Teaching workshops and makers' clubs need a desktop filament 3D printer for parts larger than a hand. Learners should be able to see how each axis works and repair it with hand tools. It stands on a shared bench, prints stiff and soft plastics for up to a day unattended, and is watched over Wi-Fi. Jobs also start at the machine itself, from a USB stick. One adult moves it between rooms.

Price matters: this is a middle-priced machine, but accuracy and safety come before the last saving. The maker is a general engineering workshop that machines, turns, welds, folds sheet, works wood and prints plastic. Its suppliers offer castings, mouldings, extrusions, gears, springs, heat treatment, coatings, electronics and standard machine parts.

It must take 1.75 mm filament, the club's stock of M6 nozzles and a standard mains lead with an IEC C13 end. Indoor use, 15 to 30 °C.

| Need | Target or limit |
|---|---|
| Print space | 220 × 220 × 300 mm |
| Heaviest print | 2 kg |
| Speed, side to side / front to back / vertical | 200 / 150 / 10 mm/s |
| Acceleration in the level plane | 2 m/s² |
| Filament retraction | 40 mm/s |
| Nozzle / bed temperature | 260 / 100 °C |
| Power cut | The print must not sink |
| Control failure | Each heater is cut off without help from software |
| Mains parts | Out of reach without tools; their enclosure earthed |
| Bench space with cables, without mains plug | 650 wide, 600 deep, 750 high |
| Mass | 15 kg at most |
| Electrical rating | 230 V, 350 W |
| Volume | 20 a year |

---

**What has to move**

The print weighs up to 2 kg and stands up to 300 mm tall. If the bed travels front to back, that mass is shaken at every turn, and a 240 mm bed with 226 mm of travel sweeps 466 mm. I keep the print still in the level plane: the head moves in X and Y on top of a cube, and the bed only sinks.

I allow 0.55 kg for the head and 0.9 kg for its beam and motor. At 2 m/s² the pair needs 1.45 × 2 = 2.9 N plus friction. Crossed belts with both motors on the frame would lighten the beam, but at such forces that gains little, and their coupled motion is harder to teach. Each axis gets its own drive.

**A frame that is also the track**

The frame is black anodised V-slot profile, 430 wide, 410 deep and 492 high. The bottom bars are 20 × 40, all others 20 × 20. Acetal V wheels run directly on the top side rails and on the X beam.

The alternative is a pair of 8 mm rods for X. With 5.4 N at the middle of 410 mm they sag 0.09 mm (I = 402 mm⁴, steel). The 20 mm profile, at about 7,000 mm⁴ in aluminium, sags 0.016 mm and needs no separate rail.

Profile is sawn in matched sets and joined by cast brackets and slot nuts. At 20 machines a year, sawing, laser cutting, folding, milling and printing need no dedicated moulds or dies. Motor brackets are 2 mm steel; the corner, gantry and bed plates are 3 mm aluminium.

**Keeping the beam square**

Driving the beam from one side is cheaper. But its wheels stand only 44 mm apart along the rail, so 0.05 mm of play there becomes 0.05 × 332.5 / 44 = 0.38 mm at the other belt line. I drive both sides: one motor with two shaft ends turns two 8 mm cross shafts, each with a 20-tooth GT2 pulley.

A turn moves the belt 40 mm, so 0.42 N m gives 0.42 / 0.00637 = 66 N. I count on 0.6 of that, 39 N, for X and for Y. Each cross shaft has a bearing on both sides of its pulley, so the coupler carries torque only.

The front idlers stand upright, so each belt makes a quarter twist. The driving run finishes its twist ahead of the gantry's travel and reaches the pulley square. The return run would climb to the pulley's top and strike the X motor near the rear. A roller 19 mm ahead of the shaft holds it down, leaving about 1.3 mm. The belt meets that roller at 2°, which puts roughly 1 N on its flange. Whether the belt's edge lasts there through day-long prints has to be tested before release.

Each Y belt is tensioned at its anchor on the beam, with up to 4 mm of adjustment.

**A bed that stays up**

A bed carried only from the rear would need one drive. With 4.3 kg acting 140 mm from two 8 mm rods, each rod takes 2.95 N m. At mid-height of the 412 mm free length the slope is ML/12EI = 0.0024, or 0.6 mm at the bed's front edge, and it changes with height. So I support both sides, each with two hardened rods, long flanged bushings, a lead screw and a motor.

An 8 mm lead would be faster, but its angle is about 20° and the bed would run down. A Tr8 screw with 2 mm lead has atan(2 / 7π) = 5.2° and holds when friction exceeds 0.09. Lifting 21 N per screw at 30% efficiency takes 0.022 N m of the motor's 0.42. A thrust bearing keeps the weight off the motor's own bearings.

The bed is 3 mm aluminium under 4 mm glass. Four springs of 6.2 N/mm, closed from 29 to 21 mm, push with about 50 N each. At that length even a 2 kg print over one corner, 20 N, leaves the levelling screws tight. With the bed raised by 3 mm they still push with 5 × 6.2 = 31 N. There a spring may carry 20 N of print and 3 N, a quarter, of the 1.1 kg bed. Springs 27 mm long at the same rate would push with 19 N, 4 N too little. The price is that the levelling wheels turn harder. The glass is 240 deep so that its clips lie outside the nozzle's travel.

**Pushing soft filament**

A feeder on the frame would lighten the head, but soft filament buckles and stretches in a long tube. I put the drive on the head. The free gaps are 4 mm above the nip and 3 mm below it, where a funnel narrows to the 2.2 mm bore over another 2.4 mm.

A flat 0.13 N m motor driving the 7.4 mm groove directly gives 0.13 / 0.0037 = 35 N at best. I expect the filament to slip near 45 N. A full-length motor would do, but weighs 280 g against 134 g. A 17:51 gear pair at 90% gives 0.35 N m, or 95 N at stall and 57 N in lasting use. Gears and knurled shaft are case-hardened steel, for wear. The body, front plate and lever are milled aluminium, because bearing and gear positions must agree.

**Heat in the right place**

The stainless throat is 2.8 mm outside, 2 mm inside and 3 mm long. With the block at 260 °C and the sink near 46 °C it passes 16 × 3.0e-6 / 0.003 × 214 = 3.4 W into a finned sink, which has its own 40 mm fan. A second fan cools the print. Their ducts and the shroud are printed ABS; they sit close to the hot block, so long runs at 260 °C need a test.

The bed loses about 10 W/m²K × 0.106 m² × 85 K = 90 W at 100 °C in a 15 °C room. A 200 W mat leaves power for heating up. The mat is 190 mm square, so the outer 15 mm of the print area, all round, will run cooler.

**Power, wiring and control**

Bed and cartridge take 240 W of the 350 W supply, leaving 110 W for motors, fans and electronics. The supply hangs at the rear. A folded steel cover encloses its terminals and the fused, switched inlet. Cover, plate, frame and control box have earth points of their own.

The controller, with five plug-in drivers, sits in a steel box on the right front upright, and a small host computer gives Wi-Fi. Steel would screen the radio, so the antenna stands outside the rear panel. The tilted screen and knob are at the front.

The head's loom rises in a free loop tied to posts at head and beam. The bed's lead hangs behind the bed from a clip under its plate. Clips inside the box keep pulls off the controller's plugs, except on the screen's ribbon.

**Building and repairing it**

Slot nuts go into the bars first. Then come the frame, the supply, the Z drives and bed, the gantry, the head, the Y drive, the box, the screen and the looms. Eccentric spacers set the wheels. The nozzle unscrews from below. The extruder's front plate and drive shaft come out for cleaning, because the bearings' outer rings only slide into their seats.

**Check against the brief**

- Print space: met. Travel is 228 × 226 × 310 mm, though heat at all four edges is to be tested.
- 2 kg print: met by the screws, and by the springs even over one corner of a bed raised by 3 mm, with 31 N against 23 N.
- Speeds and acceleration: force is met, 39 N against 2.9 N plus friction. Print quality at 200 and 150 mm/s, and the bed at 10 mm/s, are to be tested.
- Retraction: 620°/s on a 3.7 mm radius gives 40 mm/s; soft filament is to be tested.
- Temperatures: heater power suffices at the bed; 260 °C beside the ABS ducts is to be tested. So is the drivers' heat in the fan-cooled box in a 30 °C room.
- Power cut: the screw should hold at 5.2°; to be tested greased and under vibration.
- Heater cut-off: met for the bed, by a thermal fuse. Missed for the nozzle, whose cartridge relies on firmware. Its supply needs an over-temperature cut-out with its own sensor on the heater block and its own relay; the trip point, the sensor's seat and the relay's place have to be worked out.
- Mains parts: enclosed behind screws; earth is to be tested on every machine.
- Bench space: solid parts take about 530 × 500 × 572 mm, which is met. With cables it is about 563 × 500 × 645 mm with the head towards the right; the loops at the ends of travel are to be tested.
- Mass: 12.8 kg estimated, within 15; to be weighed.
- Rating: 230 V is met. The supply's 350 W is its output, and at full output it draws more than that from the mains. The machine's highest load has to be worked out with the supply's losses, and the draw tested; if it passes 350 W, the bed's heating power must come down.
- Filament, nozzle thread, mains lead, USB and Wi-Fi: provided for. A day's unattended printing watched over Wi-Fi is missed, for there is no spool holder and no camera. Both must be added, the camera with Wi-Fi of its own because the USB stick takes the host's only port, and their place within the bench space worked out.
- Volume: met without dedicated tooling. Price: not costed; parts and working hours have to be added up.
- Seeing and repairing: the drives of all axes are in open view and held by screws. The cross shafts' bearings are pressed on, so changing them with hand tools is to be tried.

Other trade-offs remain. There is no emergency stop beyond the mains switch. That sits at the rear, beyond the moving axes, so a latching stop button at the front must cut the 24 V to motors and heaters. Its place, and a relay for the supply's 14.6 A, have to be worked out. No axis has an encoder, so lost steps go unseen. One switch homes both Z screws, so a skewed bed must be levelled by hand. Nothing keeps hands off the hot nozzle, the bed or the moving axes; a guard that leaves them in view has to be worked out before release.

The model below doesn't yet have the nozzle's cut-out, the stop button, the spool holder, the camera or the guard. I hold back its release until it has all five.

design.py (build123d, millimetres) builds the pieces and their assembly, and ends with product, the parts list, where each made piece names the folder of its shop programs. Its other words: bodies: what moves as one, the first standing still; joins: how the copies of a body hold; joints: a tree, each at 0 in the pose drawn; stops: copies that meet at the end of a range; couples: gears, screws, belts and cables; followers: pushed along until they touch; springs: their two ends; cables: drawn only; order: each copy with the way it comes from, and how far; show: about six seconds of the product at work; yearly: how many are made in a year; spec: the ratings, loads, sizes and flows of such a product; drives: what moves each axis; tools: tool points with their payload. Part 1 of 4:

FILE: design.py
"""Desktop filament printer, 220 x 220 x 300: an open V-slot cube with the head on top and a bed that sinks."""

from collections import defaultdict
from functools import cache
from math import asin, atan2, cos, degrees, hypot, pi, radians, sin, tan

from build123d import *


# The origin lies on the floor under the front left corner; x runs right, y rearward.

# ---- Stock and fasteners
CLEAR = {2: 2.4, 2.5: 2.9, 3: 3.4, 4: 4.5, 5: 5.5}  # clearance holes; tapped holes are drawn at their major diameter
PITCH = {2: 0.4, 2.5: 0.45, 3: 0.5, 4: 0.7, 5: 0.8, 6: 1.0}
TAPPING_D, TAPPING_PILOT = 2.9, 2.4
CLINCH = {3: (4.2, 6.3, 1.5), 5: (6.4, 8.7, 2)}  # clinch nuts: hole, body, height
PLATE_T = 3  # aluminium plates
STEEL_T = 2  # brackets and carriage
CARRIER_T = 3
PANEL_T = 1.5  # box and covers
BEND_R = 1.5
SEAM = 0.3  # gap between neighbouring panels
PRESS, BEARING_PRESS, SLIDE, LEAD_IN, ROD_EDGE = 0.02, 0.01, 0.03, 0.3, 0.5

# ---- V-slot profile, 20 mm grid, slot 6
BAR = 20
HALF = BAR / 2
SLOT_MOUTH, SLOT_NECK, SLOT_ROOM, SLOT_LIP, SLOT_DEPTH = 9.2, 6.2, 11, 1.8, 6.5
WEB, CORE_D, BAR_R, END_TAP = 1.5, 4.2, 1.5, 12
SLOT_NUT_TOP, SLOT_NUT_BOTTOM = 0.9, 5.5  # below the face of the bar
KEY_W = 6.1  # keys that lie in a slot

# ---- Frame
WIDTH, DEPTH, UPRIGHT_L, FOOT_H = 430, 410, 420, 12
SIDE_L = DEPTH - 2 * BAR
BASE_TOP = FOOT_H + 2 * BAR
LOW_SLOT, HIGH_SLOT = FOOT_H + HALF, BASE_TOP - HALF
TOP_UNDER = BASE_TOP + UPRIGHT_L
TOP_SLOT, TOP = TOP_UNDER + HALF, TOP_UNDER + BAR
REAR_FACE = DEPTH - BAR
BRACKET_W, BRACKET_WALL, BRACKET_HOLE = 17, 3, 11.5
CORNER_HOLES = [(HALF, LOW_SLOT), (HALF, HIGH_SLOT), (HALF, BASE_TOP + HALF), (BAR + HALF, LOW_SLOT)]
FOOT_WEB = 5

# ---- NEMA 17 steppers and GT2 belts
MOTOR_W, MOTOR_HOLES, MOTOR_PILOT, MOTOR_CORNER, MOTOR_TAP = 42.3, 31, 22, 5.5, 4.5
MOTOR_L, FLAT_MOTOR_L, SHAFT_D, SHAFT_L, SHAFT_FLAT = 40, 23, 5, 20, 0.5
MOTOR_SOCKET = (16, 6, 7)  # wide, along the shaft, standing out
BELT_W, BELT_T, BELT_PITCH, PULLEY_TEETH, PULLEY_R = 6, 1.3, 2, 20, 6.1
BELT_R = PULLEY_R + BELT_T / 2
BELT_TURN = 360 / (PULLEY_TEETH * BELT_PITCH)  # degrees of a pulley for each mm
PULLEY_HUB, PULLEY_SCREW = 11.5, 7.5  # from the middle of the teeth
IDLER_W = 9
COUPLER_D, COUPLER_L, COUPLER_SCREW = 19, 25, 8.5

# ---- V wheels
WHEEL_D, WHEEL_W, WHEEL_HUB, WHEEL_FLAT = 24, 10.2, 11, 5.2
WHEEL_OFF = 20  # from the middle of the bar
ECCENTRIC, ECCENTRIC_COLLAR, ECCENTRIC_HOLE = 0.8, 7, 7.2
Y_SPACER, X_SPACER, SPACER_D, SPACER_NOSE, AXLE_HOLE = 8, 11, 10, 8, 5.2

# ---- Bed and Z drives
BED, BED_HOLES, BED_SINK, GLASS_T, HEATER, HEATER_T = 220, 209, 9, 4, 190, 1.5
BED_DEPTH = 240  # the clips stand outside the nozzle's whole travel
BED_LEAD = (50, 110)  # from the bed's middle: where its leads are clipped to it
BED_X, BED_Y = WIDTH / 2, 195
CARRIER_Z = 410  # underside
BED_SPRING_D, BED_SPRING_WIRE, BED_SPRING_L, BED_SPRING_FREE = 9, 1.2, 21, 29
BED_Z = CARRIER_Z + CARRIER_T + BED_SPRING_L  # underside
GLASS_TOP = BED_Z + PLATE_T + GLASS_T
LEVEL_D, LEVEL_RIM, LEVEL_BORE, LEVEL_HUB, LEVEL_H, LEVEL_TAP = 60, 8, 51, 16, 23, 10
LEVEL_FLUTES, LEVEL_FLUTE_D, LEVEL_SPOKES, LEVEL_SPOKE_W, LEVEL_SPOKE_H = 56, 2.1, 6, 4, 6
CLIP_W, CLIP_BACK, CLIP_LIP, CLIP_LIP_T, CLIP_JAW, CLIP_JAW_T, CLIP_GAP, CLIP_R = 15, 2.5, 3.5, 1.5, 10, 4, 1, 1
CLIP_SCREW, CLIP_X = 3, 91  # in from the bed's edge, and from its middle
ROD_D, ROD_SPAN, SK_HEIGHT, SK_L, SK_BASE, SK_HOLES, SK_SCREW = 8, 100, 20, 14, 6, 32, 28  # SK8 support
ROD_X = BAR + SK_HEIGHT
ROD_Z = HIGH_SLOT - SK_L / 2
HOLDER_Z, HOLDER_ARM, HOLDER_W, HOLDER_BLOCK, HOLDER_NOSE, HOLDER_KEY = 461, 6, 24, (-9, 13), 8, 4  # the rods' upper holders
ROD_L = HOLDER_Z + HOLDER_ARM - ROD_Z
BUSHING_D, BUSHING_L, BUSHING_FLANGE, BUSHING_HOLES, BUSHING_SEAT = 15, 45, 5, 24, 3.1  # LMH8LUU
Z_SCREW_X, Z_SCREW_L, Z_LEAD = 46.5, 390, 2
Z_MOTOR_Z = BASE_TOP - STEEL_T
THRUST_D, THRUST_H = 12, 4  # thrust bearing F5-12M: it keeps the bed's weight off the motor's own bearings
Z_COUPLER_Z = BASE_TOP + THRUST_H + COUPLER_L / 2
NUT_HOLES, NUT_FLANGE, NUT_L = 16, 3.5, 25
TRIP_X, TRIP_Y, TRIP_L = 28, 25, 35  # the screw that sets the Z trip point

# ---- Gantry and Y drive
BEAM_L, BEAM_Y = 420, 196
GANTRY_Z = TOP_SLOT + WHEEL_HUB / 2 + Y_SPACER  # underside of the gantry plates
BEAM_Z = GANTRY_Z + PLATE_T + HALF
BEAM_FRONT, BEAM_BACK, BEAM_TOP = BEAM_Y - HALF, BEAM_Y + HALF, BEAM_Z + HALF
GANTRY_PLATE, GANTRY_WHEELS = (56, 60), 44
Y_IDLERS, Y_BELT_Z = (35, 381), BEAM_TOP + BELT_W / 2
Y_BELTS = (Y_IDLERS[0] + BELT_R, Y_IDLERS[1] - BELT_R)  # the driving runs: anchors and pulleys stand on these lines
CROSS_Y, CROSS_Z, CROSS_D, CROSS_L = DEPTH - HALF, Y_BELT_Z + BELT_R, 8, 174
TWIST_L = 70  # the driving runs make their quarter twist ahead of the gantry's travel
ROLLER_AHEAD, ROLLER_UP = 19, 6  # from the cross shaft: a roller holds each return run down, under the X motor
BLOCK_ANGLE, BLOCK_T, BLOCK_W, BLOCK_HOLES, BLOCK_X = (40, 50), 6, 24, (13, 26), 2
BLOCK_SEAT, BLOCK_BORE = (16 - BEARING_PRESS, 5), 13.5  # bearing 688
ROLLER_BLOCK_W, ROLLER_BLOCK_OFF = 52, IDLER_W / 2 + 1  # its face lies a washer beside the roller
ANCHOR_L, ANCHOR_W, ANCHOR_H, ANCHOR_SCREW, ANCHOR_KEY = 28, 16, 10, 22.5, (14.5, 2)  # key: its end and its depth
FINGER, FINGER_H, GRIP_SLIT, GRIP_TOOTH, GRIP_DEPTH = (-3.5, 4.5), 5.25, 0.8, 1.2, 6.7  # the toothed slit that takes an end of a GT2 belt
TENSIONER_L, TENSIONER_W, TENSIONER_GAP, PULL_SCREW, GUIDE_PIN, GUIDE_PIN_D = 19, 14, 2, 8.5, 15, 4  # the gap is set from 0 to 4
Y_MOTOR_X, Y_FOOT_HOLES = BED_X - MOTOR_L / 2, (12, 32)

# ---- X drive
X_MOTOR_X, X_IDLER_X, X_BELT_Z = 31, 410, 550.5
X_BELT_Y = BEAM_BACK + STEEL_T + 1 + IDLER_W / 2
X_PLATE_HOLES, X_IDLER_PLATE, X_IDLER_HOLES = 35, 26, 13
DOG_X, X_DOG_D, X_DOG_L, Y_DOG_D, Y_DOG_L = 120.5, 9.5, 8, 5, 12

# ---- Head: sizes from the middle of the extruder motor's face
HEAD_X, HEAD_Z = 303, 519
FRONT_T, BODY_T, BODY_W, BODY_BOTTOM = 5, 20, 42.4, -33
BODY_BACK = FRONT_T + BODY_T
HEAD_Y = BEAM_Y - WHEEL_HUB / 2 - X_SPACER - STEEL_T - BODY_BACK
MODULE, PINION_TEETH, GEAR_TEETH, GEAR_W, BACKLASH = 0.5, 17, 51, 4, 0.05
DRIVE_Z = -MODULE * (PINION_TEETH + GEAR_TEETH) / 2
GEAR_Y, GEAR_ROOM, PINION_L, SHAFT_WAY = 5.5, 10.2, 6, 5.5
GEAR_POCKETS = [(MODULE * GEAR_TEETH + 2.5, (0, DRIVE_Z)), (MODULE * PINION_TEETH + 3, (0, 0))]
DRIVE_D, DRIVE_ROOT, DRIVE_SEAT, JOURNAL_D = 8, 7.4, 5, 3
BEARING_SEAT, BEARING_W, END_PLAY, DRIVE_BORE = 7.01, 3, 0.15, 5.5  # bearing 683; its outer ring slides in, so that the shaft comes out whole
PILOT_BORE, MOTOR_SINK, NUT_ROOM, SHROUD_TAP = MOTOR_PILOT + 0.05, 6.8, 7, 8
FILAMENT_X, FILAMENT_Y, FILAMENT_WAY = -4.5, 14.5, 2.2  # for 1.75 filament
LINER_D, LINER_L, LINER_BORE, LINER_CONE, LINER_MOUTH = 4, 17, 4.1, 3.4, 3
LINER_FLOOR, FUNNEL_D = BODY_W / 2 - LINER_L, 5
LEVER_W, LEVER_ROOM, LEVER_PIVOT, LEVER_IDLER_X, LEVER_STOP, LEVER_TAB, LEVER_SWING = 8, 18.7, (-14, -6), -10.1, -7.6, -25.4, 5.5
LEVER_SPRING_Z, LEVER_SPRING_X, LEVER_SPRING_D, LEVER_SPRING_WIRE, LEVER_SPRING_L, LEVER_SPRING_FREE = 5, -18, 6, 1, 10, 12.5
PIVOT_BORE, PIVOT_BOSS, FORK_W, FORK_FLOOR = 3.1, 7, 4.4, DRIVE_Z + 5.5
SPRING_SEAT = LEVER_SPRING_D + 0.4
WINDOW_TOP, WINDOW_BOTTOM, GUIDE_END = -10, -22.5, DRIVE_Z + 4  # the room round the drive wheel, and the guide that reaches down into it
BODY_SCREWS = [(-MOTOR_HOLES / 2, MOTOR_HOLES / 2), (MOTOR_HOLES / 2, MOTOR_HOLES / 2), (-13, -28.5), (13, -28.5)]
DOWELS = [LEVER_PIVOT, (15, LEVER_PIVOT[1])]
SHROUD_SCREWS = [(8, 9.5), (8, 20)]
SINK_D, SINK_L, SINK_CORE, SINK_FINS, SINK_GAP, SINK_FIN = 20, 17, 9, 6, 1.6, 1
STUB_BORE, STUB_D, STUB_L, STUB_FLAT, STUB_SCREW = 6, 5.98, 13, (4, 0.5), 5  # the flat: wide and deep; its set screw above the sink's shoulder
STUB_HOLLOWS = [(d + 0.6, (x - FILAMENT_X, DRIVE_Z - BODY_BOTTOM)) for d, x in ((DRIVE_D, 0), (10, LEVER_IDLER_X))]  # round drive wheel and pinch bearing
M6_ROOT, M6_LEAD = 4.6, 0.7
BREAK_NOSE, BREAK_UPPER, BREAK_THROAT, BREAK_LOWER, BREAK_NECK, BREAK_BORE, BREAK_MOUTH = 3, 5.5, 3, 6, 2.8, 2, 2.8
HEATER_BLOCK, CARTRIDGE_Y, SENSOR_Y = ((-8, 8), (-9.5, 11.5), 13), 7, -6
CARTRIDGE_BORE, SENSOR_BORE, CARTRIDGE_Z, NOZZLE_OUT = 6.1, 3.1, -6.5, 5.5
BLOCK_TOP = BODY_BOTTOM - SINK_L - BREAK_THROAT
NOZZLE_TIP = BLOCK_TOP - HEATER_BLOCK[2] - NOZZLE_OUT
X_WHEELS = [(0, BEAM_Z + WHEEL_OFF - HEAD_Z), (-26, BEAM_Z - WHEEL_OFF - HEAD_Z), (26, BEAM_Z - WHEEL_OFF - HEAD_Z)]
FLANGE_X, FLANGE_TOP = (-11, 27), X_BELT_Z - PULLEY_R - BELT_T - HEAD_Z
BELT_AT = X_BELT_Y - HEAD_Y
CLAMP_T, CLAMP_SCREWS = 6, [(8, BELT_AT - 8), (8, BELT_AT + 7.5)]
SHROUD_W, SHROUD_WALL, SHROUD_FRONT, SHROUD_CORNER, SHROUD_BOTTOM = 46.6, 1.8, -25.5, 6.5, -48
SHROUD_TOP = BODY_W / 2 + SHROUD_WALL
FAN_W, FAN_T, FAN_HOLES = 40, 10, 32
BLOWER_AT, BLOWER_INLET, COVER_WALL, COVER_SCREWS = (-1.8, -19.7), 27.5, 1.5, [(-18.6, -44.5), (15, -44.5)]
DUCT_X, DUCT_FAN, DUCT_SCREWS, DUCT_SEAT, DUCT_WALL = (-40.5, -23.6), (-3.5, -11.5), [(-31.5, -11), (-36.5, -46)], -21.5, 1.3
SWITCH_BODY, SWITCH_HOLES, SWITCH_REACH, SWITCH_BUTTON, SWITCH_STROKE = (12.8, 6.5, 5.8), 6.5, 5, 2.5, 0.8  # D2F micro switch
SWITCH_WALL, SWITCH_GRIP = 6, 4
POST, LOOM_D, HEAD_POST_X, BEAM_POST_X, BEAM_POST_H = (10, 6), 9, 11, 400, 30  # the loom is tied to two posts
X_SWITCH = (24, BEAM_Z - HEAD_Z - SWITCH_BUTTON)

X_RANGE = (DOG_X + X_DOG_D / 2 - (HEAD_X + X_SWITCH[0] - SWITCH_REACH), Y_BELTS[1] - ANCHOR_L - WHEEL_D / 2 - HEAD_X)
Y_RANGE = (-85, 141)
Z_RANGE = (Z_COUPLER_Z + COUPLER_L / 2 - (CARRIER_Z - NUT_L), HEAD_Z + NOZZLE_TIP - GLASS_TOP - 0.1)
Y_SWITCH_Y = BEAM_Y + GANTRY_PLATE[1] / 2 + Y_RANGE[1] + SWITCH_REACH
Z_SWITCH_Z = 453.5

# ---- Screen
SCREEN_W, SCREEN_H, SCREEN_R, SCREEN_LEAN, SCREEN_AT = 130, 71, 4, 29, (384, -32, 458.5)
BEZEL_T, SCREEN_WALL, SCREEN_BACK, SCREEN_HOLES = 4, 2.4, 3, (118, 58)
SCREEN_BOTTOM, SCREEN_TOP, SCREEN_KNEE, SCREEN_FIXINGS = 417, 488, -31, (432, 460)
VIEW, VIEW_AT, KNOB_X, KNOB_D, KNOB_H, KNOB_LIFT = (74, 50), (-9, -0.5), 51.5, 20, 12, 1
KNOB_BORE, KNOB_DEPTH, KNOB_EDGE, KNOB_SCREW = 6.1, 9, 0.6, 4.5  # for a 6 mm D shaft
POINTER_R, POINTER_W = 6, 0.8
BOARD_T, SCREEN_BOARD_Z = 1.6, -9

# ---- Electronics box
BOX_W, BOX_D, BOX_H, BOX_Y, BOX_Z = 75, 150, 200, 20, 246.5
BOX_AT = (WIDTH, BOX_Y, BOX_Z)
BOX_FIXINGS = (35, 165)
ANGLE_LEG, ANGLE_T, ANGLE_W, ANGLE_HOLE = 20, 4, 16, 10
ANGLE_IN = PANEL_T + ANGLE_HOLE
END_ANGLE_X, POST_ANGLE_Z, ROOF_ANGLE_Y, TAB_Z = 27, (25, 172), (35, 105), 99
BOX_WINDOW = (42, 88.5, 140.5, 10)  # right edge, bottom, top, corner radius
BOX_FAN = (62, 121)
GROMMET_AT, GROMMET_D, GROMMET_BORE = (34, 106), 32, 27  # in roof and floor
BOX_CLIPS, BOX_CLIP_LIFT = {"Roof": (13, 168), "Floor": (17, 22)}, 25  # size and height of the clip behind each grommet
CONTROLLER, CONTROLLER_AT, CONTROLLER_LIFT = (85, 118), (46.5, 108), 16
CONTROLLER_HOLES = (77, 110)
BOX_EARTH = (115, 50)
HOST, HOST_AT, HOST_HOLES, HOST_LIFT = (65, 30), (60, 30), (58, 23), 8
HOST_USB, MICRO_USB = (9, -HOST[1] / 2 - 0.5, BOARD_T + 1.4), (6.9, 1.8, 4.5)  # mouth of its USB port, and the room in it: USB 2.0 micro-B
HOST_RADIO, UFL_D, UFL_H, UFL_MATED, UFL_TAIL = (27, 0), 2, 1.25, 2.5, 4  # its antenna socket: U.FL
ANTENNA_AT, ANTENNA_HOLE, ANTENNA_D, ANTENNA_L = (BOX_W / 2, 75), 6.6, 9, 50  # the steel box screens the radio, so its antenna stands on the rear panel
SMA_D, SMA_PITCH, SMA_L, SMA_GRIP = 25.4 / 4, 25.4 / 36, 11, 5  # RP-SMA: 1/4-36 UNS
SMA_FLATS, SMA_HEX, SMA_TAIL = 8, 2, 8

# ---- Controller: places about the board's middle; x runs rearward, y up. Only the sockets at its front edge show.
DRIVERS, DRIVER_ROWS = [(21, y) for y in (42, 21, 0, -21, -42)], 12.7  # X, Y, left Z, right Z, extruder
MOTOR_SOCKETS = [(35.5, y) for _, y in DRIVERS]
INPUT_SOCKETS = {name: (x, 53.5) for name, x in (("X_HOME", -29), ("Y_HOME", -20), ("Z_HOME", -11), ("BED_TEMP", -2), ("NOZZLE_TEMP", 7))}
FAN_SOCKETS = {"BLOWER": (7.5, -21), "SIDE_FAN": (7.5, -30), "BOX_FAN": (-36.5, -25)}
TERMINALS = {"SUPPLY": (-27, -53), "BED": (-14, -53), "NOZZLE": (-1, -53)}
USB_B_Y, USB_A_Y, SPARE_AT, RIBBON_AT, HOST_LINK, TERMINAL_PITCH = 20.5, 1, (-37, -14), (-27, 36), (-21.5, 4), 5.08
STICK_PIVOT = 26  # the memory stick's cap turns about it
USB_SHELL_PINS = [(-32.2, y + side * apart / 2) for y, apart in ((USB_B_Y, 12.04), (USB_A_Y, 13.14)) for side in (-1, 1)]  # USB 2.0 B and A sockets

# ---- Supply, behind its plate at the rear right
SUPPLY, SUPPLY_AT, SUPPLY_HOLES = (115, 30, 215), (346, 242.5), (50, 150)
SUPPLY_FIXINGS, SUPPLY_PLATE_EDGE = (306, 368), 388
MAINS_W, MAINS_D, MAINS_Z, MAINS_GAP = 119, 55, (76, 158), 0.5  # it laps the supply's terminals by 8
MAINS_ANGLES = (121, 368)  # height of the left angle, x of the lower one
INLET_AT, INLET_CUT, INLET_HOLES = (335, 106), (47, 27.5), 40
INLET_BODY, INLET_TABS, TAB, RECEPTACLE_L = 20, {"earth": (-16, 0), "live": (-12, -7), "neutral": (-12, 7)}, (4.8, 0.8, 6), 19  # tabs 4.8 x 0.8, IEC 61210
OUTLET_AT, OUTLET_D, EARTH_AT = (390, 36), 14, (386, 122)  # the outlet lies in the cover's floor, 36 behind the plate
LUG_T, LUG_L, SERRATED_T = 0.8, 14, 0.6

# ---- Cushioned P-clips, by the size of the loom that they grip
P_CLIP_W, P_CLIP_WALL, P_CLIP_FOOT, P_CLIP_REACH, BED_SLEEVE_D = 12, 1.8, 1.6, 7, 8
BED_CLIP_SCREW = (BED_LEAD[0] - BED_SLEEVE_D / 2 - P_CLIP_REACH, BED_LEAD[1])
BOX_CLIP_SCREWS = {name: (GROMMET_AT[1] + d / 2 + P_CLIP_REACH, z) for name, (d, z) in BOX_CLIPS.items()}

ADD, CUT, KEEP = Mode.ADD, Mode.SUBTRACT, Mode.INTERSECT
X, Y, Z = Vector(1, 0, 0), Vector(0, 1, 0), Vector(0, 0, 1)
SKETCH_PLANES = {"x": (Plane.YZ, X), "y": (Plane.XZ, Y), "z": (Plane.XY, Z)}


# ---- Features; each works on the part that is being built
def about(size, middle=0):
    return middle - size / 2, middle + size / 2


def corners(wide, high=None, middle=(0, 0)):
    """The four points of a hole pattern."""
    return [(a, b) for a in about(wide, middle[0]) for b in about(high or wide, middle[1])]


def block(x, y, z, mode=ADD):
    with Locations((x[0], y[0], z[0])):
        Box(x[1] - x[0], y[1] - y[0], z[1] - z[0], align=Align.MIN, mode=mode)


def outline(points):
    """A sketch through points (a, b), or (a, b, corner radius)."""
    with BuildSketch() as sketch:
        Polygon(*[p[:2] for p in points], align=None)
        for a, b, radius in (p for p in points if len(p) == 3):
            fillet(sketch.vertices().sort_by_distance((a, b, 0))[0], radius)
    return sketch.sketch


def oblong(a, b, radius=0):
    """The points of a rectangle that spans a and b."""
    return [(u, v, radius) if radius else (u, v) for u, v in ((a[0], b[0]), (a[1], b[0]), (a[1], b[1]), (a[0], b[1]))]


def octagon(size, corner):
    far, near = size / 2, size / 2 - corner
    return [(far, -near), (far, near), (near, far), (-near, far), (-far, near), (-far, -near), (-near, -far), (near, -far)]


def hexagon(flats, middle=(0, 0), turn=0):
    radius = flats / 2 / cos(pi / 6)
    return [(middle[0] + radius * cos(radians(a + turn)), middle[1] + radius * sin(radians(a + turn))) for a in range(0, 360, 60)]


def prism(sketch, axis, span, mode=ADD):
    """Extrudes a sketch, or an outline's points, over a span of the axis. Along x it is drawn in (y, z), along y in (x, z)."""
    plane, way = SKETCH_PLANES[axis]
    drawn = outline(sketch) if isinstance(sketch, list) else sketch
    extrude(Pos(way * span[0]) * (plane * drawn), amount=span[1] - span[0], dir=way, mode=mode)


def rounds(d, axis, span, points=((0, 0),), mode=ADD):
    with BuildSketch() as circles:
        with Locations(*points):
            Circle(d / 2)
    prism(circles.sketch, axis, span, mode)


def holes(d, axis, span, points=((0, 0),)):
    rounds(d, axis, span, points, CUT)


def turned(points, at=Plane.XY, mode=ADD):
    """Revolves an outline of (radius, z) about the z axis of at."""
    revolve(at * (Plane.XZ * outline(points)), Axis(at.origin, at.z_dir), mode=mode)


def countersink(head_d, point, way, angle=90):
    """A cone for a screw head that lies flush at point, or a lead-in; way points out of the face."""
    turned([(0, 0), (head_d / 2, 0), (0, -head_d / 2 / tan(radians(angle / 2)))], Plane(point, z_dir=way), CUT)


def bent(leg_a, leg_b, t):
    """The section of sheet that is bent square, with its outer corner at the origin; a leg's sign gives its way."""
    a, b = t * leg_a / abs(leg_a), t * leg_b / abs(leg_b)
    return [(0, 0, BEND_R + t), (leg_a, 0), (leg_a, b), (a, b, BEND_R), (a, leg_b), (0, leg_b)]


def angle_section(leg_a, leg_b, wall):
    return [(0, 0), (leg_a, 0), (leg_a, wall), (wall, wall), (wall, leg_b), (0, leg_b)]


def shifted(points, a, b):
    return [(p[0] + a, p[1] + b, *p[2:]) for p in points]


def motor_holes(axis, span, middle=(0, 0)):
    """NEMA 17: pilot 22, four M3 on a square of 31."""
    holes(MOTOR_PILOT + 0.3, axis, span, [middle])
    holes(CLEAR[3], axis, span, corners(MOTOR_HOLES, middle=middle))


def vslot_section(cells):
    """V-slot profile, one or two cells high."""
    lip, floor = HALF - SLOT_LIP, HALF - SLOT_DEPTH
    knee = SLOT_ROOM / 2 + WEB / 2**0.5
    side = [(SLOT_MOUTH / 2, HALF), (SLOT_NECK / 2, HALF - (SLOT_MOUTH - SLOT_NECK) / 2), (SLOT_NECK / 2, lip), (SLOT_ROOM / 2, lip), (SLOT_ROOM / 2, knee), (SLOT_ROOM / 2 - knee + floor, floor)]
    middles = [0] if cells == 1 else [-HALF, HALF]
    slots = [(middles[-1], 0), (middles[0], 180), *[(m, a) for m in middles for a in (90, 270)]]
    with BuildSketch() as section:
        RectangleRounded(BAR, cells * BAR, BAR_R)
        with Locations(*[Location((0, m, 0), a) for m, a in slots]):
            Polygon(*side[::-1], *[(-a, b) for a, b in side], align=None, mode=CUT)
        with Locations(*[(0, m) for m in middles]):
            Circle(CORE_D / 2, mode=CUT)
        if cells == 2:
            room = [(2.4, -SLOT_DEPTH), (6.2, -2.7), (lip, -2.7), (lip, 2.7), (6.2, 2.7), (2.4, SLOT_DEPTH)]
            Polygon(*room, *[(-a, -b) for a, b in room], align=None, mode=CUT)
    return section.sketch


def gear_section(teeth):
    """Involute teeth of 20 degrees, with a tooth on +x."""
    pitch_r = MODULE * teeth / 2
    base_r, tip_r, root_r = pitch_r * cos(radians(20)), pitch_r + MODULE, pitch_r - 1.25 * MODULE
    unwound = lambda r: (roll := max((r / base_r) ** 2 - 1, 0) ** 0.5) - radians(Vector(1, 0).get_angle(Vector(1, roll)))
    half_angle = lambda r: (pi * MODULE / 2 - BACKLASH) / (2 * pitch_r) + unwound(pitch_r) - unwound(r)
    start_r = max(base_r, root_r)
    with BuildSketch() as section:
        with BuildLine():
            for k in range(teeth):
                at = lambda r, side, tooth=k: (r * cos(a := 2 * pi * tooth / teeth + side * half_angle(r)), r * sin(a))
                for side in (-1, 1):
                    ThreePointArc(at(start_r, side), at((start_r + tip_r) / 2, side), at(tip_r, side))
                    if start_r > root_r:
                        Line(at(root_r, side), at(start_r, side))
                Line(at(tip_r, -1), at(tip_r, 1))
                Line(at(root_r, 1), at(root_r, -1, k + 1))
        make_face()
    return section.sketch


# ---- Frame
@cache
def make_bar(length, cells=1):
    with BuildPart() as bar:
        prism(vslot_section(cells), "z", (0, length))
    return bar.part


@cache
def make_base_rail():
    with BuildPart() as rail:
        prism(vslot_section(2), "z", (0, WIDTH))
        for span in ((0, END_TAP), (WIDTH - END_TAP, WIDTH)):
            holes(5, "z", span, [(0, -HALF), (0, HALF)])  # M5 in the cores, for the corner plates and the frame's earth
    return rail.part


def make_base_side_rail():
    return make_bar(SIDE_L, 2)


def make_upright():
    return make_bar(UPRIGHT_L)


def make_top_rail():
    """The edges of its open ends are broken 0.3, and drawn square"""
    return make_bar(WIDTH)


def make_top_side_rail():
    return make_bar(SIDE_L)


def make_x_beam():
    """The edges of its open ends are broken 0.3, and drawn square"""
    return make_bar(BEAM_L)


@cache
def make_corner_plate():
    high = 3 * BAR + 2
    with BuildPart() as plate:
        prism([(0, 0, 2), (2 * BAR, 0, 2), (2 * BAR, high - BAR - 4, 2), (BAR, high, 2), (0, high, 2)], "z", about(PLATE_T))
        holes(CLEAR[5], "z", about(PLATE_T), shifted(CORNER_HOLES, 0, -FOOT_H))
    return plate.part


# ---- Z drives and bed
@cache
def make_z_motor_bracket():
    reach, wide = Z_SCREW_X - BAR, MOTOR_W + 2
    with BuildPart() as bracket:
        prism(bent(reach + MOTOR_W / 2, FOOT_H + 2 - BASE_TOP, STEEL_T), "y", about(wide))
        prism([(-1, -wide / 2), (reach + MOTOR_W / 2, -wide / 2, 4), (reach + MOTOR_W / 2, wide / 2, 4), (-1, wide / 2)], "z", (-2 * BAR, 0), KEEP)
        motor_holes("z", (-STEEL_T, 0), (reach, 0))
        holes(CLEAR[5], "x", (0, STEEL_T), [(0, z - BASE_TOP) for z in (LOW_SLOT, HIGH_SLOT)])
    return bracket.part


def ground_rod(d, length):
    with BuildPart() as rod:
        rounds(d, "z", (0, length))
        chamfer(rod.edges().filter_by(GeomType.CIRCLE), ROD_EDGE)
    return rod.part


@cache
def make_z_rod():
    return ground_rod(ROD_D, ROD_L)


@cache
def make_rod_holder():
    """Hangs under the top rail, keyed in its slot, and reaches in below the gantry's wheel nuts."""
    reach, high, (back, step), side = ROD_X - HALF, TOP_UNDER - HOLDER_Z, HOLDER_BLOCK, HOLDER_W / 2
    with BuildPart() as holder:
        prism([(back, 0), (reach + HOLDER_NOSE, 0), (reach + HOLDER_NOSE, HOLDER_ARM), (step, HOLDER_ARM), (step, high), (back, high)], "y", about(HOLDER_W))
        for y in ((-side, HOLDER_KEY - side), (side - HOLDER_KEY, side)):
            block(about(KEY_W), y, (high, high + SLOT_LIP))
        holes(CLEAR[5], "z", (0, high))
        holes(ROD_D + SLIDE, "z", (0, HOLDER_ARM), [(reach, 0)])
        countersink(ROD_D + 2 * ROD_EDGE, (reach, 0, HOLDER_ARM), Z)
        holes(3, "x", (reach, reach + HOLDER_NOSE), [(0, HOLDER_ARM / 2)])
    return holder.part


@cache
def make_bed_carrier():
    """About the lead screw; the right one is the same plate turned round."""
    tip, rod = BED_X - BED_HOLES / 2 - Z_SCREW_X, ROD_X - Z_SCREW_X
    half = [(rod - 18, -68, 8), (tip - 3, -BED_HOLES / 2 - 8, 6), (tip + 8, -BED_HOLES / 2 - 8, 6)]
    span = (0, CARRIER_T)
    with BuildPart() as carrier:
        prism([*half, *[(x, -y, r) for x, y, r in half[::-1]]], "z", span)
        holes(BUSHING_D + 0.3, "z", span, [(rod, y) for y in about(ROD_SPAN)])
        holes(3, "z", span, [*corners(BUSHING_HOLES, ROD_SPAN, (rod, 0)), (TRIP_X - Z_SCREW_X, -TRIP_Y)])
        holes(10.5, "z", span)
        holes(CLEAR[3], "z", span, [(0, y) for y in about(NUT_HOLES)])
        block(about(CLEAR[3]), about(NUT_HOLES), span, CUT)  # the nut's screw holes open into its bore
        holes(CLEAR[4], "z", span, [(tip, y) for y in about(BED_HOLES)])
    return carrier.part


@cache
def make_bed_plate():
    with BuildPart() as bed:
        prism(oblong(about(BED), about(BED_DEPTH), 2), "z", (0, PLATE_T))
        for x, y in (*corners(BED_HOLES), BED_CLIP_SCREW):
            holes(CLEAR[4], "z", (0, PLATE_T), [(x, y)])
            countersink(BED_SINK, (x, y, PLATE_T), Z)
    return bed.part


def coil(outer, wire, length):
    with BuildPart() as spring:
        rounds(outer, "z", (0, length))
        holes(outer - 2 * wire, "z", (0, length))
    return spring.part


@cache
def make_bed_spring():
    return coil(BED_SPRING_D, BED_SPRING_WIRE, BED_SPRING_L)


def level_windows():
    """The openings between the spokes of a levelling wheel."""
    with BuildSketch() as windows:
        Circle(LEVEL_BORE / 2)
        Circle(LEVEL_HUB / 2 + 1, mode=CUT)
        with PolarLocations(LEVEL_D / 4, LEVEL_SPOKES):
            Rectangle(LEVEL_D / 2, LEVEL_SPOKE_W, mode=CUT)
        fillet(windows.vertices(), 2.2)
    return windows.sketch


@cache
def make_levelling_wheel():
    hub, bore, rim = LEVEL_HUB / 2, LEVEL_BORE / 2, LEVEL_D / 2
    with BuildPart() as wheel:
        turned([(2, 0), (rim, 0), (rim, LEVEL_RIM), (bore, LEVEL_RIM), (bore, LEVEL_SPOKE_H), (hub, LEVEL_SPOKE_H), (hub, LEVEL_H - LEAD_IN), (hub - LEAD_IN, LEVEL_H), (2, LEVEL_H)])
        holes(CLEAR[4], "z", (0, LEVEL_H - LEVEL_TAP))
        prism(level_windows(), "z", (0, LEVEL_RIM), CUT)
        with PolarLocations(rim, LEVEL_FLUTES):
            Cylinder(LEVEL_FLUTE_D / 2, 2 * LEVEL_RIM, mode=CUT)
    return wheel.part


def clip_section():
    """About the bed's lower edge: the lip lies on the glass, the jaw carries the thumb screw."""
    top, jaw = PLATE_T + GLASS_T, -CLIP_GAP - CLIP_JAW_T
    return [(-CLIP_BACK, jaw, CLIP_R), (CLIP_JAW, jaw), (CLIP_JAW, -CLIP_GAP), (0, -CLIP_GAP), (0, top), (CLIP_LIP, top), (CLIP_LIP, top + CLIP_LIP_T), (-CLIP_BACK, top + CLIP_LIP_T, CLIP_R)]


@cache
def make_glass_clip():
    with BuildPart() as clip:
        prism(clip_section(), "x", about(CLIP_W))
        holes(3, "z", (-CLIP_GAP - CLIP_JAW_T, -CLIP_GAP), [(0, CLIP_SCREW)])
    return clip.part


@cache
def make_z_switch_holder():
    """About its screw under the right top rail"""
    inward, low, switch_z = HALF - TRIP_X, Z_SWITCH_Z - 4 - TOP_UNDER, Z_SWITCH_Z - TOP_UNDER
    with BuildPart() as holder:
        prism([(inward - 10, low), (9, low), (9, 0), (-12, 0), (-12, -6, 2), (inward - 10, -6)], "y", about(16))
        holes(CLEAR[5], "z", (low, 0))
        holes(10.5, "z", (low, HOLDER_Z - TOP_UNDER))
        screws = [(x, switch_z) for x in about(SWITCH_HOLES, inward + SWITCH_BUTTON)]
        holes(CLEAR[2], "y", about(16), screws)
        holes(4.4, "y", (-8, 8 - SWITCH_GRIP), screws)
    return holder.part


# ---- Gantry and Y drive
@cache
def make_gantry_plate():
    """About the crossing of side rail and beam; +x points into the frame."""
    span = (0, PLATE_T)
    with BuildPart() as plate:
        prism(oblong(about(GANTRY_PLATE[0]), about(GANTRY_PLATE[1]), 5), "z", span)
        holes(AXLE_HOLE, "z", span, [(-WHEEL_OFF, y) for y in about(GANTRY_WHEELS)])
        holes(ECCENTRIC_HOLE, "z", span, [(WHEEL_OFF, y) for y in about(GANTRY_WHEELS - 2 * ECCENTRIC)])
        holes(CLEAR[5], "z", span, [(0, 0), (BAR, 0)])
    return plate.part


def spacer_profile(length):
    """The narrow end bears on the wheel's inner ring."""
    rim = SPACER_D / 2
    return [(SPACER_NOSE / 2, 0), (rim, rim - SPACER_NOSE / 2), (rim, length - LEAD_IN), (rim - LEAD_IN, length)]


def spacer(length):
    with BuildPart() as tube:
        turned([(0, 0), *spacer_profile(length), (0, length)])
        holes(AXLE_HOLE, "z", (0, length))
    return tube.part


@cache
def make_gantry_spacer():
    return spacer(Y_SPACER)


@cache
def make_carriage_spacer():
    return spacer(X_SPACER)


def belt_ribs(length):
    """Where the ribs of a belt clamp stand, one for each tooth gap."""
    count = int(length / BELT_PITCH) - 1
    return [about(0.9, (k - (count - 1) / 2) * BELT_PITCH) for k in range(count)]


def grip_teeth(wide):
    """Where the holes for the belt's teeth lie, as (y, z)."""
    count = int(wide / BELT_PITCH) - 1
    return [((k - (count - 1) / 2) * BELT_PITCH, Y_BELT_Z - BEAM_TOP + 0.25) for k in range(count)]


def grip_slit():
    """The room for the belt's back, above the beam."""
    under = Y_BELT_Z - BEAM_TOP - BELT_T / 2
    return under, under + GRIP_SLIT


def belt_grip(length, wide):
    """A block about the belt, on top of the beam; an end of the belt is pushed sideways into its finger."""
    (tip, root), deep = FINGER, (FINGER[0], FINGER[0] + GRIP_DEPTH)
    prism([(tip, 0), (length, 0), (length, ANCHOR_H), (root, ANCHOR_H), (root, FINGER_H), (tip, FINGER_H)], "y", about(wide))
    holes(GRIP_TOOTH, "x", deep, grip_teeth(wide))
    block(deep, about(wide), grip_slit(), CUT)


@cache
def make_belt_anchor():
    """Holds one end of a Y belt by seven teeth."""
    (key_end, key_deep), span = ANCHOR_KEY, about(ANCHOR_W)
    with BuildPart() as anchor:
        belt_grip(ANCHOR_L, ANCHOR_W)
        block((FINGER[0], key_end), about(KEY_W), (-key_deep, 0))
        holes(CLEAR[5], "z", (0, ANCHOR_H), [(ANCHOR_SCREW, 0)])
        holes(3, "y", span, [(PULL_SCREW, ANCHOR_H / 2)])
        holes(GUIDE_PIN_D + SLIDE, "y", span, [(GUIDE_PIN, ANCHOR_H / 2)])
        countersink(GUIDE_PIN_D + 2 * LEAD_IN, (GUIDE_PIN, span[0], ANCHOR_H / 2), -Y)
        holes(3, "z", (ANCHOR_H / 2, ANCHOR_H), [(GUIDE_PIN, 0)])
    return anchor.part


@cache
def make_belt_tensioner():
    """Holds the belt's other end by six teeth. It slides on its pin in the anchor: an M3 screw draws it in, a set screw locks the pin."""
    span = about(TENSIONER_W)
    with BuildPart() as slider:
        belt_grip(TENSIONER_L, TENSIONER_W)
        holes(CLEAR[3], "y", span, [(PULL_SCREW, ANCHOR_H / 2)])
        holes(GUIDE_PIN_D - PRESS, "y", span, [(GUIDE_PIN, ANCHOR_H / 2)])
        countersink(GUIDE_PIN_D + 2 * LEAD_IN, (GUIDE_PIN, span[1], ANCHOR_H / 2), Y)
    return slider.part


@cache
def make_y_motor_bracket():
    """About the foot of the motor's face"""
    high, wide = CROSS_Z - TOP, MOTOR_W
    with BuildPart() as bracket:
        prism(shifted(bent(MOTOR_L + STEEL_T, high + MOTOR_W / 2, STEEL_T), -STEEL_T, 0), "y", about(wide))
        prism([(-wide / 2, -1), (wide / 2, -1), (wide / 2, high + MOTOR_W / 2, 4), (-wide / 2, high + MOTOR_W / 2, 4)], "x", (-STEEL_T, MOTOR_L), KEEP)
        motor_holes("x", (-STEEL_T, 0), (0, high))
        holes(CLEAR[5], "z", (0, STEEL_T), [(x, 0) for x in Y_FOOT_HOLES])
    return bracket.part


@cache
def make_cross_shaft():
    return ground_rod(CROSS_D, CROSS_L)


def shaft_stand(wide):
    """A slice of angle section that carries a bearing of the cross shaft."""
    (seat, deep), axis = BLOCK_SEAT, [(0, CROSS_Z - TOP)]
    prism(angle_section(*BLOCK_ANGLE, BLOCK_T), "y", about(wide))
    holes(BLOCK_BORE, "x", (0, BLOCK_T), axis)
    holes(seat, "x", (0, deep), axis)
    turned([(0, 0), (seat / 2 + LEAD_IN, 0), (seat / 2, LEAD_IN), (0, LEAD_IN)], Plane((0, *axis[0]), z_dir=X), CUT)
    holes(CLEAR[5], "z", (0, BLOCK_T), [(x, 0) for x in BLOCK_HOLES])


@cache
def make_bearing_block():
    with BuildPart() as stand:
        shaft_stand(BLOCK_W)
    return stand.part


def roller_holes():
    """One for the left side of the frame, one for the right."""
    return [(y, CROSS_Z + ROLLER_UP - TOP) for y in about(2 * ROLLER_AHEAD)]


@cache
def make_roller_block():
    """Carries the roller and the shaft's second bearing: the pulley runs between two, and the coupler passes only torque."""
    with BuildPart() as stand:
        shaft_stand(ROLLER_BLOCK_W)
        holes(5, "x", (0, BLOCK_T), roller_holes())
    return stand.part


@cache
def make_y_switch_holder():
    """About the switch's holes, on top of the right side rail"""
    side = SWITCH_BODY[2] / 2
    screws = [(0, z) for z in about(SWITCH_HOLES, GANTRY_Z + PLATE_T / 2 + SWITCH_BUTTON - TOP)]
    with BuildPart() as holder:
        block((-side - SWITCH_WALL, -side), (-4, 4), (0, 15))
        prism([(-side - SWITCH_WALL, -4), (-side, -4), (-side, 4.2), (HALF, 4.2), (HALF, 14), (-side - SWITCH_WALL, 14)], "z", (0, 3))
        holes(CLEAR[5], "z", (0, 3), [(0, 9)])
        holes(CLEAR[2], "x", (-HALF, -side), screws)
        holes(4.4, "x", (-HALF, -side - SWITCH_GRIP), screws)
    return holder.part


# ---- X drive
@cache
def make_x_motor_plate():
    """About the motor's axis; both runs of the left Y belt pass through its window, clear of it over the whole travel."""
    slot, span = BEAM_Z - X_BELT_Z, (0, STEEL_T)
    with BuildPart() as plate:
        prism(oblong(about(X_PLATE_HOLES + 13), (slot - 9, MOTOR_W / 2), 4), "y", span)
        motor_holes("y", span)
        holes(CLEAR[5], "y", span, [(x, slot) for x in about(X_PLATE_HOLES)])
        window = oblong((Y_IDLERS[0] - BELT_R, Y_BELTS[0] + BELT_W), (BEAM_TOP, Y_BELT_Z + ROLLER_UP + 2), 1)
        prism(shifted(window, -X_MOTOR_X, -X_BELT_Z), "y", span, CUT)
    return plate.part


@cache
def make_x_idler_plate():
    """About the idler's axis; it slides along the beam to tension the belt."""
    slot, span = BEAM_Z - X_BELT_Z, (0, STEEL_T)
    with BuildPart() as plate:
        prism(oblong(about(X_IDLER_PLATE), (slot - 9, 7), 1.5), "y", span)
        holes(CLEAR[5], "y", span, [(0, 0), *[(x, slot) for x in about(X_IDLER_HOLES)]])
    return plate.part


@cache
def make_loom_post():
    """About its screw in the beam's front slot"""
    with BuildPart() as post:
        prism(oblong(about(16), about(16), 3), "y", (-POST[1], 0))
        block(about(POST[0]), (-POST[1], 0), (0, BEAM_POST_H))
        holes(CLEAR[5], "y", (-POST[1], 0))
    return post.part


# ---- Head; all its pieces are drawn about the middle of the extruder motor's face
def eccentric_centre(wheel):
    return wheel[0] - ECCENTRIC * wheel[0] / abs(wheel[0]), wheel[1]


@cache
def make_x_carriage():
    span, under = (BODY_BACK, BODY_BACK + STEEL_T), FLANGE_TOP - STEEL_T - BEND_R - 1
    left, right = FLANGE_X
    shape = [(-42, -51.5, 3), (-27, -51.5, 3), (-18, -38, 3), (33, -38, 4), (33, -25, 3), (right, -20, 3), (right, FLANGE_TOP + 1), (left, FLANGE_TOP + 1), (left, under, 1), (-21, under, 2), (-21, -3, 3), (-42, -3, 3)]
    with BuildPart() as carriage:
        prism(shifted(bent(BELT_AT + 13 - BODY_BACK, -80, STEEL_T), BODY_BACK, FLANGE_TOP), "x", (-40, 40))
        prism(shape, "y", (BODY_BACK, BELT_AT + 13), KEEP)
        holes(AXLE_HOLE, "y", span, X_WHEELS[:1])
        holes(ECCENTRIC_HOLE, "y", span, [eccentric_centre(w) for w in X_WHEELS[1:]])
        holes(CLEAR[3], "y", span, BODY_SCREWS)
        holes(CLINCH[3][0], "y", span, DUCT_SCREWS)
        holes(4, "y", span, [(FILAMENT_X, BODY_BOTTOM + STUB_SCREW)])  # way to the heat sink's set screw
        holes(2, "y", span, [(X_SWITCH[0], z) for z in about(SWITCH_HOLES, X_SWITCH[1])])
        holes(CLINCH[3][0], "z", (FLANGE_TOP - STEEL_T, FLANGE_TOP), CLAMP_SCREWS)
    return carriage.part


@cache
def make_belt_clamp():
    """Presses both ends of the X belt on the carriage's flange, and carries the post that the loom is tied to."""
    top, middle = FLANGE_TOP + CLAMP_T, sum(FLANGE_X) / 2
    with BuildPart() as clamp:
        prism(oblong(about(32, middle), about(24, BELT_AT), 2), "z", (FLANGE_TOP, top))
        block(about(POST[0], HEAD_POST_X), (BODY_BACK, BELT_AT - 11), (FLANGE_TOP, top))
        block(about(POST[0], HEAD_POST_X), (BODY_BACK, BODY_BACK + POST[1]), (FLANGE_TOP, FLANGE_TOP + 14))
        block(about(32, middle), about(BELT_W + 0.4, BELT_AT), (FLANGE_TOP, FLANGE_TOP + BELT_T), CUT)
        for x in belt_ribs(32):
            block((x[0] + middle, x[1] + middle), about(BELT_W + 0.4, BELT_AT), (FLANGE_TOP + BELT_T - 0.5, FLANGE_TOP + BELT_T))
        holes(CLEAR[3], "z", (FLANGE_TOP, top), CLAMP_SCREWS)
    return clamp.part

def extruder_outline():
    side, cut = BODY_W / 2, MOTOR_CORNER
    right = [(17.5, BODY_BOTTOM, 2), (17.5, -24.5, 4), (side, -20, 2), (side, side - cut), (side - cut, side)]
    return [*right, *[(-p[0], *p[1:]) for p in right[::-1]]]


def lever_pocket():
    """Open to the left; the lever rests on its step when no filament is in. A nose leads the filament down to the nip."""
    out = -BODY_W / 2 - 8
    nose = [(FILAMENT_X + 3, WINDOW_TOP, 2.2), (FILAMENT_X + 1.9, GUIDE_END), (FILAMENT_X - 1.7, GUIDE_END)]
    return [(out, -19), (-20, -19, 2), (-16, WINDOW_BOTTOM, 3), (5.5, WINDOW_BOTTOM, 4), (5.5, WINDOW_TOP, 4), *nose, (LEVER_STOP, WINDOW_TOP), (LEVER_STOP, -2, 3), (-9.5, 0.5, 2), (-9.5, 11.5, 2.2), (out, 11.5)]


def nut_pocket():
    """Keeps the top wheel's nut from turning."""
    x, z = X_WHEELS[0]
    return oblong(about(8.3, x), about(12, z), 2.2)


def dowel_slot():
    """Clocks the front plate on the second dowel."""
    return outline(oblong(about(4, DOWELS[1][0]), about(3 + PRESS, DOWELS[1][1]), 1.5))


@cache
def make_extruder_front():
    """Centres the motor and carries the drive shaft's front bearing"""
    span, axis = (0, FRONT_T), [(0, DRIVE_Z)]
    with BuildPart() as front:
        prism(extruder_outline(), "y", span)
        holes(PILOT_BORE, "y", span)
        holes(DRIVE_BORE, "y", span, axis)
        holes(BEARING_SEAT, "y", (FRONT_T - BEARING_W, FRONT_T), axis)
        countersink(BEARING_SEAT + 2 * LEAD_IN, (0, FRONT_T, DRIVE_Z), Y)
        holes(CLEAR[3], "y", span, [*BODY_SCREWS, *corners(MOTOR_HOLES)[::2]])
        holes(3 + PRESS, "y", span, DOWELS[:1])
        countersink(3 + 2 * LEAD_IN, (LEVER_PIVOT[0], FRONT_T, LEVER_PIVOT[1]), Y)
        prism(dowel_slot(), "y", span, CUT)
        for x, z in corners(MOTOR_HOLES)[::2]:
            countersink(MOTOR_SINK, (x, FRONT_T, z), Y)
    return front.part


@cache
def make_extruder_body():
    """Holds gears, lever and filament path"""
    span, axis, path = (FRONT_T, BODY_BACK), [(0, DRIVE_Z)], [(FILAMENT_X, FILAMENT_Y)]
    with BuildPart() as body:
        prism(extruder_outline(), "y", span)
        for d, centre in GEAR_POCKETS:
            holes(d, "y", (FRONT_T, GEAR_ROOM), [centre])
        prism(lever_pocket(), "y", (FRONT_T, LEVER_ROOM), CUT)
        prism(nut_pocket(), "y", (BODY_BACK - NUT_ROOM, BODY_BACK), CUT)
        holes(BEARING_SEAT, "y", (LEVER_ROOM, LEVER_ROOM + BEARING_W + END_PLAY), axis)
        countersink(BEARING_SEAT + 2 * LEAD_IN, (0, LEVER_ROOM, DRIVE_Z), -Y)
        holes(DRIVE_BORE, "y", span, axis)
        holes(SHAFT_WAY, "y", span)  # the motor's shaft goes in at its stock length
        holes(CLEAR[3], "y", span, BODY_SCREWS)
        holes(3 - PRESS, "y", span, DOWELS)
        for (x, z), y in zip(DOWELS, (LEVER_ROOM, FRONT_T)):
            countersink(3 + 2 * LEAD_IN, (x, y, z), -Y)
        holes(LINER_BORE, "z", (LINER_FLOOR, BODY_W / 2), path)
        turned([(0, 0), (LINER_BORE / 2, 0), (0, -0.3 * LINER_BORE)], Plane((*path[0], LINER_FLOOR)), CUT)  # the drill's point leads the filament on
        holes(FILAMENT_WAY, "z", (GUIDE_END, LINER_FLOOR), path)
        holes(STUB_BORE, "z", (BODY_BOTTOM, WINDOW_BOTTOM + 1), path)
        countersink(STUB_BORE + 2 * LEAD_IN, (*path[0], BODY_BOTTOM), -Z)
        holes(3, "y", (FILAMENT_Y, BODY_BACK), [(FILAMENT_X, BODY_BOTTOM + STUB_SCREW)])
        holes(3, "z", (BODY_W / 2 - SHROUD_TAP, BODY_W / 2), SHROUD_SCREWS)
        holes(SPRING_SEAT, "x", (-BODY_W / 2, LEVER_SPRING_X + LEVER_SPRING_L), [(FILAMENT_Y, LEVER_SPRING_Z)])
    return body.part


def lever_outline():
    """Fork below the pivot, spring seat and thumb tab above it."""
    return [(-16.5, -17, 3), (-12, -20.8, 2), (-6.5, -20.8, 2), (-6.5, -14, 1), (LEVER_STOP, -11.5, 2.2), (LEVER_STOP, -8), (-11, -2.5, 2), (-16, 0, 2.2), (-16, 9.5, 1),
            (LEVER_TAB, 9.5, 2.2), (LEVER_TAB, 19, 1), (-29, 19, 1), (-29, 6, 2), (-21, 6, 2.2), (-21, -3, 4), (-18, -9, 4)]


def spring_seat():
    """Open to the rear, so that the lever slides in over the spring."""
    with BuildSketch() as seat:
        with Locations((FILAMENT_Y + LEVER_W / 4, LEVER_SPRING_Z)):
            SlotCenterToCenter(LEVER_W / 2, SPRING_SEAT)
    return seat.sketch


@cache
def make_idler_lever():
    """Its spring presses the 623 bearing on the filament with 44 N."""
    span = about(LEVER_W, FILAMENT_Y)
    with BuildPart() as lever:
        prism(lever_outline(), "y", span)
        rounds(PIVOT_BOSS, "y", (FRONT_T + 0.3, span[0]), [LEVER_PIVOT])
        block((-BODY_W / 2, 0), about(FORK_W, FILAMENT_Y), (WINDOW_BOTTOM, FORK_FLOOR), CUT)
        holes(PIVOT_BORE, "y", (FRONT_T, LEVER_ROOM), [LEVER_PIVOT])
        holes(3 - PRESS, "y", span, [(LEVER_IDLER_X, DRIVE_Z)])
        for x, z in (LEVER_PIVOT, (LEVER_IDLER_X, DRIVE_Z)):
            countersink(3 + 2 * LEAD_IN, (x, span[1], z), Y)
        prism(spring_seat(), "x", (LEVER_SPRING_X, LEVER_STOP), CUT)
    return lever.part


@cache
def make_lever_spring():
    return coil(LEVER_SPRING_D, LEVER_SPRING_WIRE, LEVER_SPRING_L)


def spur_gear(teeth, width, bore):
    with BuildPart() as gear:
        prism(gear_section(teeth), "z", (0, width))
        holes(bore, "z", (0, width))
    return gear.part


@cache
def make_motor_pinion():
    return spur_gear(PINION_TEETH, PINION_L, SHAFT_D - PRESS)


@cache
def make_drive_gear():
    return spur_gear(GEAR_TEETH, GEAR_W, DRIVE_SEAT)


def drive_shaft_profile():
    """Journal, gear seat, drive wheel with its knurled groove, journal; z is the head's y. The knurl is drawn smooth"""
    pin, seat, wheel, root, collar = JOURNAL_D / 2, (DRIVE_SEAT + PRESS) / 2, DRIVE_D / 2, DRIVE_ROOT / 2, 2.1
    start, end, back = FRONT_T - BEARING_W, LEVER_ROOM + BEARING_W, LEVER_ROOM
    return [(0, start), (pin - 0.3, start), (pin, start + 0.3), (pin, FRONT_T), (collar, FRONT_T), (seat, GEAR_Y), (seat, GEAR_Y + GEAR_W), (wheel, GEAR_Y + GEAR_W),
            (wheel, FILAMENT_Y - 1.3), (root, FILAMENT_Y - 0.7), (root, FILAMENT_Y + 0.7), (wheel, FILAMENT_Y + 1.3), (wheel, back - 1), (collar, back - 0.5), (collar, back), (pin, back), (pin, end - 0.3), (pin - 0.3, end), (0, end)]


@cache
def make_drive_shaft():
    with BuildPart() as shaft:
        turned(drive_shaft_profile())
    return shaft.part


def sink_grooves():
    """The gaps between the fins, up from the foot."""
    return [(low := SINK_FIN - SINK_L + k * (SINK_GAP + SINK_FIN), low + SINK_GAP) for k in range(SINK_FINS)]


def stub_profile():
    return [(STUB_D / 2 - LEAD_IN, STUB_L), (STUB_D / 2, STUB_L - LEAD_IN), (STUB_D / 2, 0), (SINK_D / 2, 0)]


@cache
def make_heat_sink():
    """Its stub is clamped in the extruder body, and catches the filament in a funnel 3 under the nip."""
    wide, deep = STUB_FLAT
    with BuildPart() as sink:
        turned([(0, STUB_L), *stub_profile(), (SINK_D / 2, -SINK_L), (0, -SINK_L)])
        for low, high in sink_grooves():
            turned(oblong((SINK_CORE / 2, SINK_D / 2), (low, high)), mode=CUT)
        holes(FILAMENT_WAY, "z", (-SINK_L, STUB_L))
        holes(5, "z", (-SINK_L, -SINK_L + BREAK_UPPER + BREAK_NOSE))
        holes(6, "z", (-SINK_L, -SINK_L + BREAK_UPPER + 1))
        countersink(FUNNEL_D, (0, 0, STUB_L), Z, 60)
        for d, centre in STUB_HOLLOWS:
            holes(d, "y", about(STUB_BORE), [centre])
        block(about(STUB_BORE), (STUB_D / 2 - deep, STUB_BORE), about(wide, STUB_SCREW), CUT)
    return sink.part


@cache
def make_heat_break():
    """M6 at both ends of a thin throat, with a bore that is reamed in one pass and polished."""
    top, low = BREAK_UPPER + BREAK_NOSE, -BREAK_THROAT - BREAK_LOWER
    with BuildPart() as tube:
        turned([(0, top), (M6_ROOT / 2, top), (M6_ROOT / 2, BREAK_UPPER), (3, BREAK_UPPER - M6_LEAD), (3, low + M6_LEAD), (M6_ROOT / 2, low), (0, low)])
        turned(oblong((BREAK_NECK / 2, 3), (-BREAK_THROAT, 0)), mode=CUT)
        holes(BREAK_BORE, "z", (low, top))
        countersink(BREAK_MOUTH, (0, 0, top), Z)
    return tube.part


@cache
def make_heater_block():
    """About the filament, from its top face down: 6 mm cartridge, 3 mm thermistor, a grub screw for each."""
    x, y, high = HEATER_BLOCK
    with BuildPart() as heater:
        block(x, y, (-high, 0))
        holes(6, "z", (-high, 0))
        holes(CARTRIDGE_BORE, "x", x, [(CARTRIDGE_Y, CARTRIDGE_Z)])
        holes(SENSOR_BORE, "x", x, [(SENSOR_Y, CARTRIDGE_Z)])
        holes(3, "z", (-high, CARTRIDGE_Z), [(0, CARTRIDGE_Y), (0, SENSOR_Y)])
    return heater.part


def shroud_section(inset):
    side, top, cut = SHROUD_W / 2 - inset, SHROUD_TOP - inset, SHROUD_CORNER - inset * 0.6
    return [(side, SHROUD_BOTTOM - inset), (side, top - cut), (side - cut, top), (cut - side, top), (-side, top - cut), (-side, SHROUD_BOTTOM - inset)]


@cache
def make_head_shroud():
    back, inner = BODY_BACK - 0.5, SHROUD_FRONT + SHROUD_WALL
    with BuildPart() as shroud:
        prism(shroud_section(0), "y", (SHROUD_FRONT, back))
        chamfer(shroud.faces().sort_by(Axis.Y)[0].edges(), 0.8)
        prism(shroud_section(SHROUD_WALL), "y", (inner, back), CUT)
        prism([(inner + 1.5, SHROUD_BOTTOM), (back, SHROUD_BOTTOM), (back, -2), (inner + 1.5, -18)], "x", about(SHROUD_W), CUT)  # the slanted lower edge of the sides
        block((-SHROUD_W / 2, -BODY_W / 2), (FILAMENT_Y - 5.5, back), (-12, 12.5), CUT)  # the lever comes out here
        holes(LINER_MOUTH, "z", (BODY_W / 2, SHROUD_TOP), [(FILAMENT_X, FILAMENT_Y)])  # keeps the filament guide in
        countersink(FUNNEL_D, (FILAMENT_X, FILAMENT_Y, SHROUD_TOP), Z)
        holes(CLEAR[3], "z", (BODY_W / 2, SHROUD_TOP), SHROUD_SCREWS)
        holes(CLEAR[3], "y", (SHROUD_FRONT, inner), COVER_SCREWS)
        holes(3, "x", (BODY_W / 2, SHROUD_W / 2), [(-9, -8)])
    return shroud.part
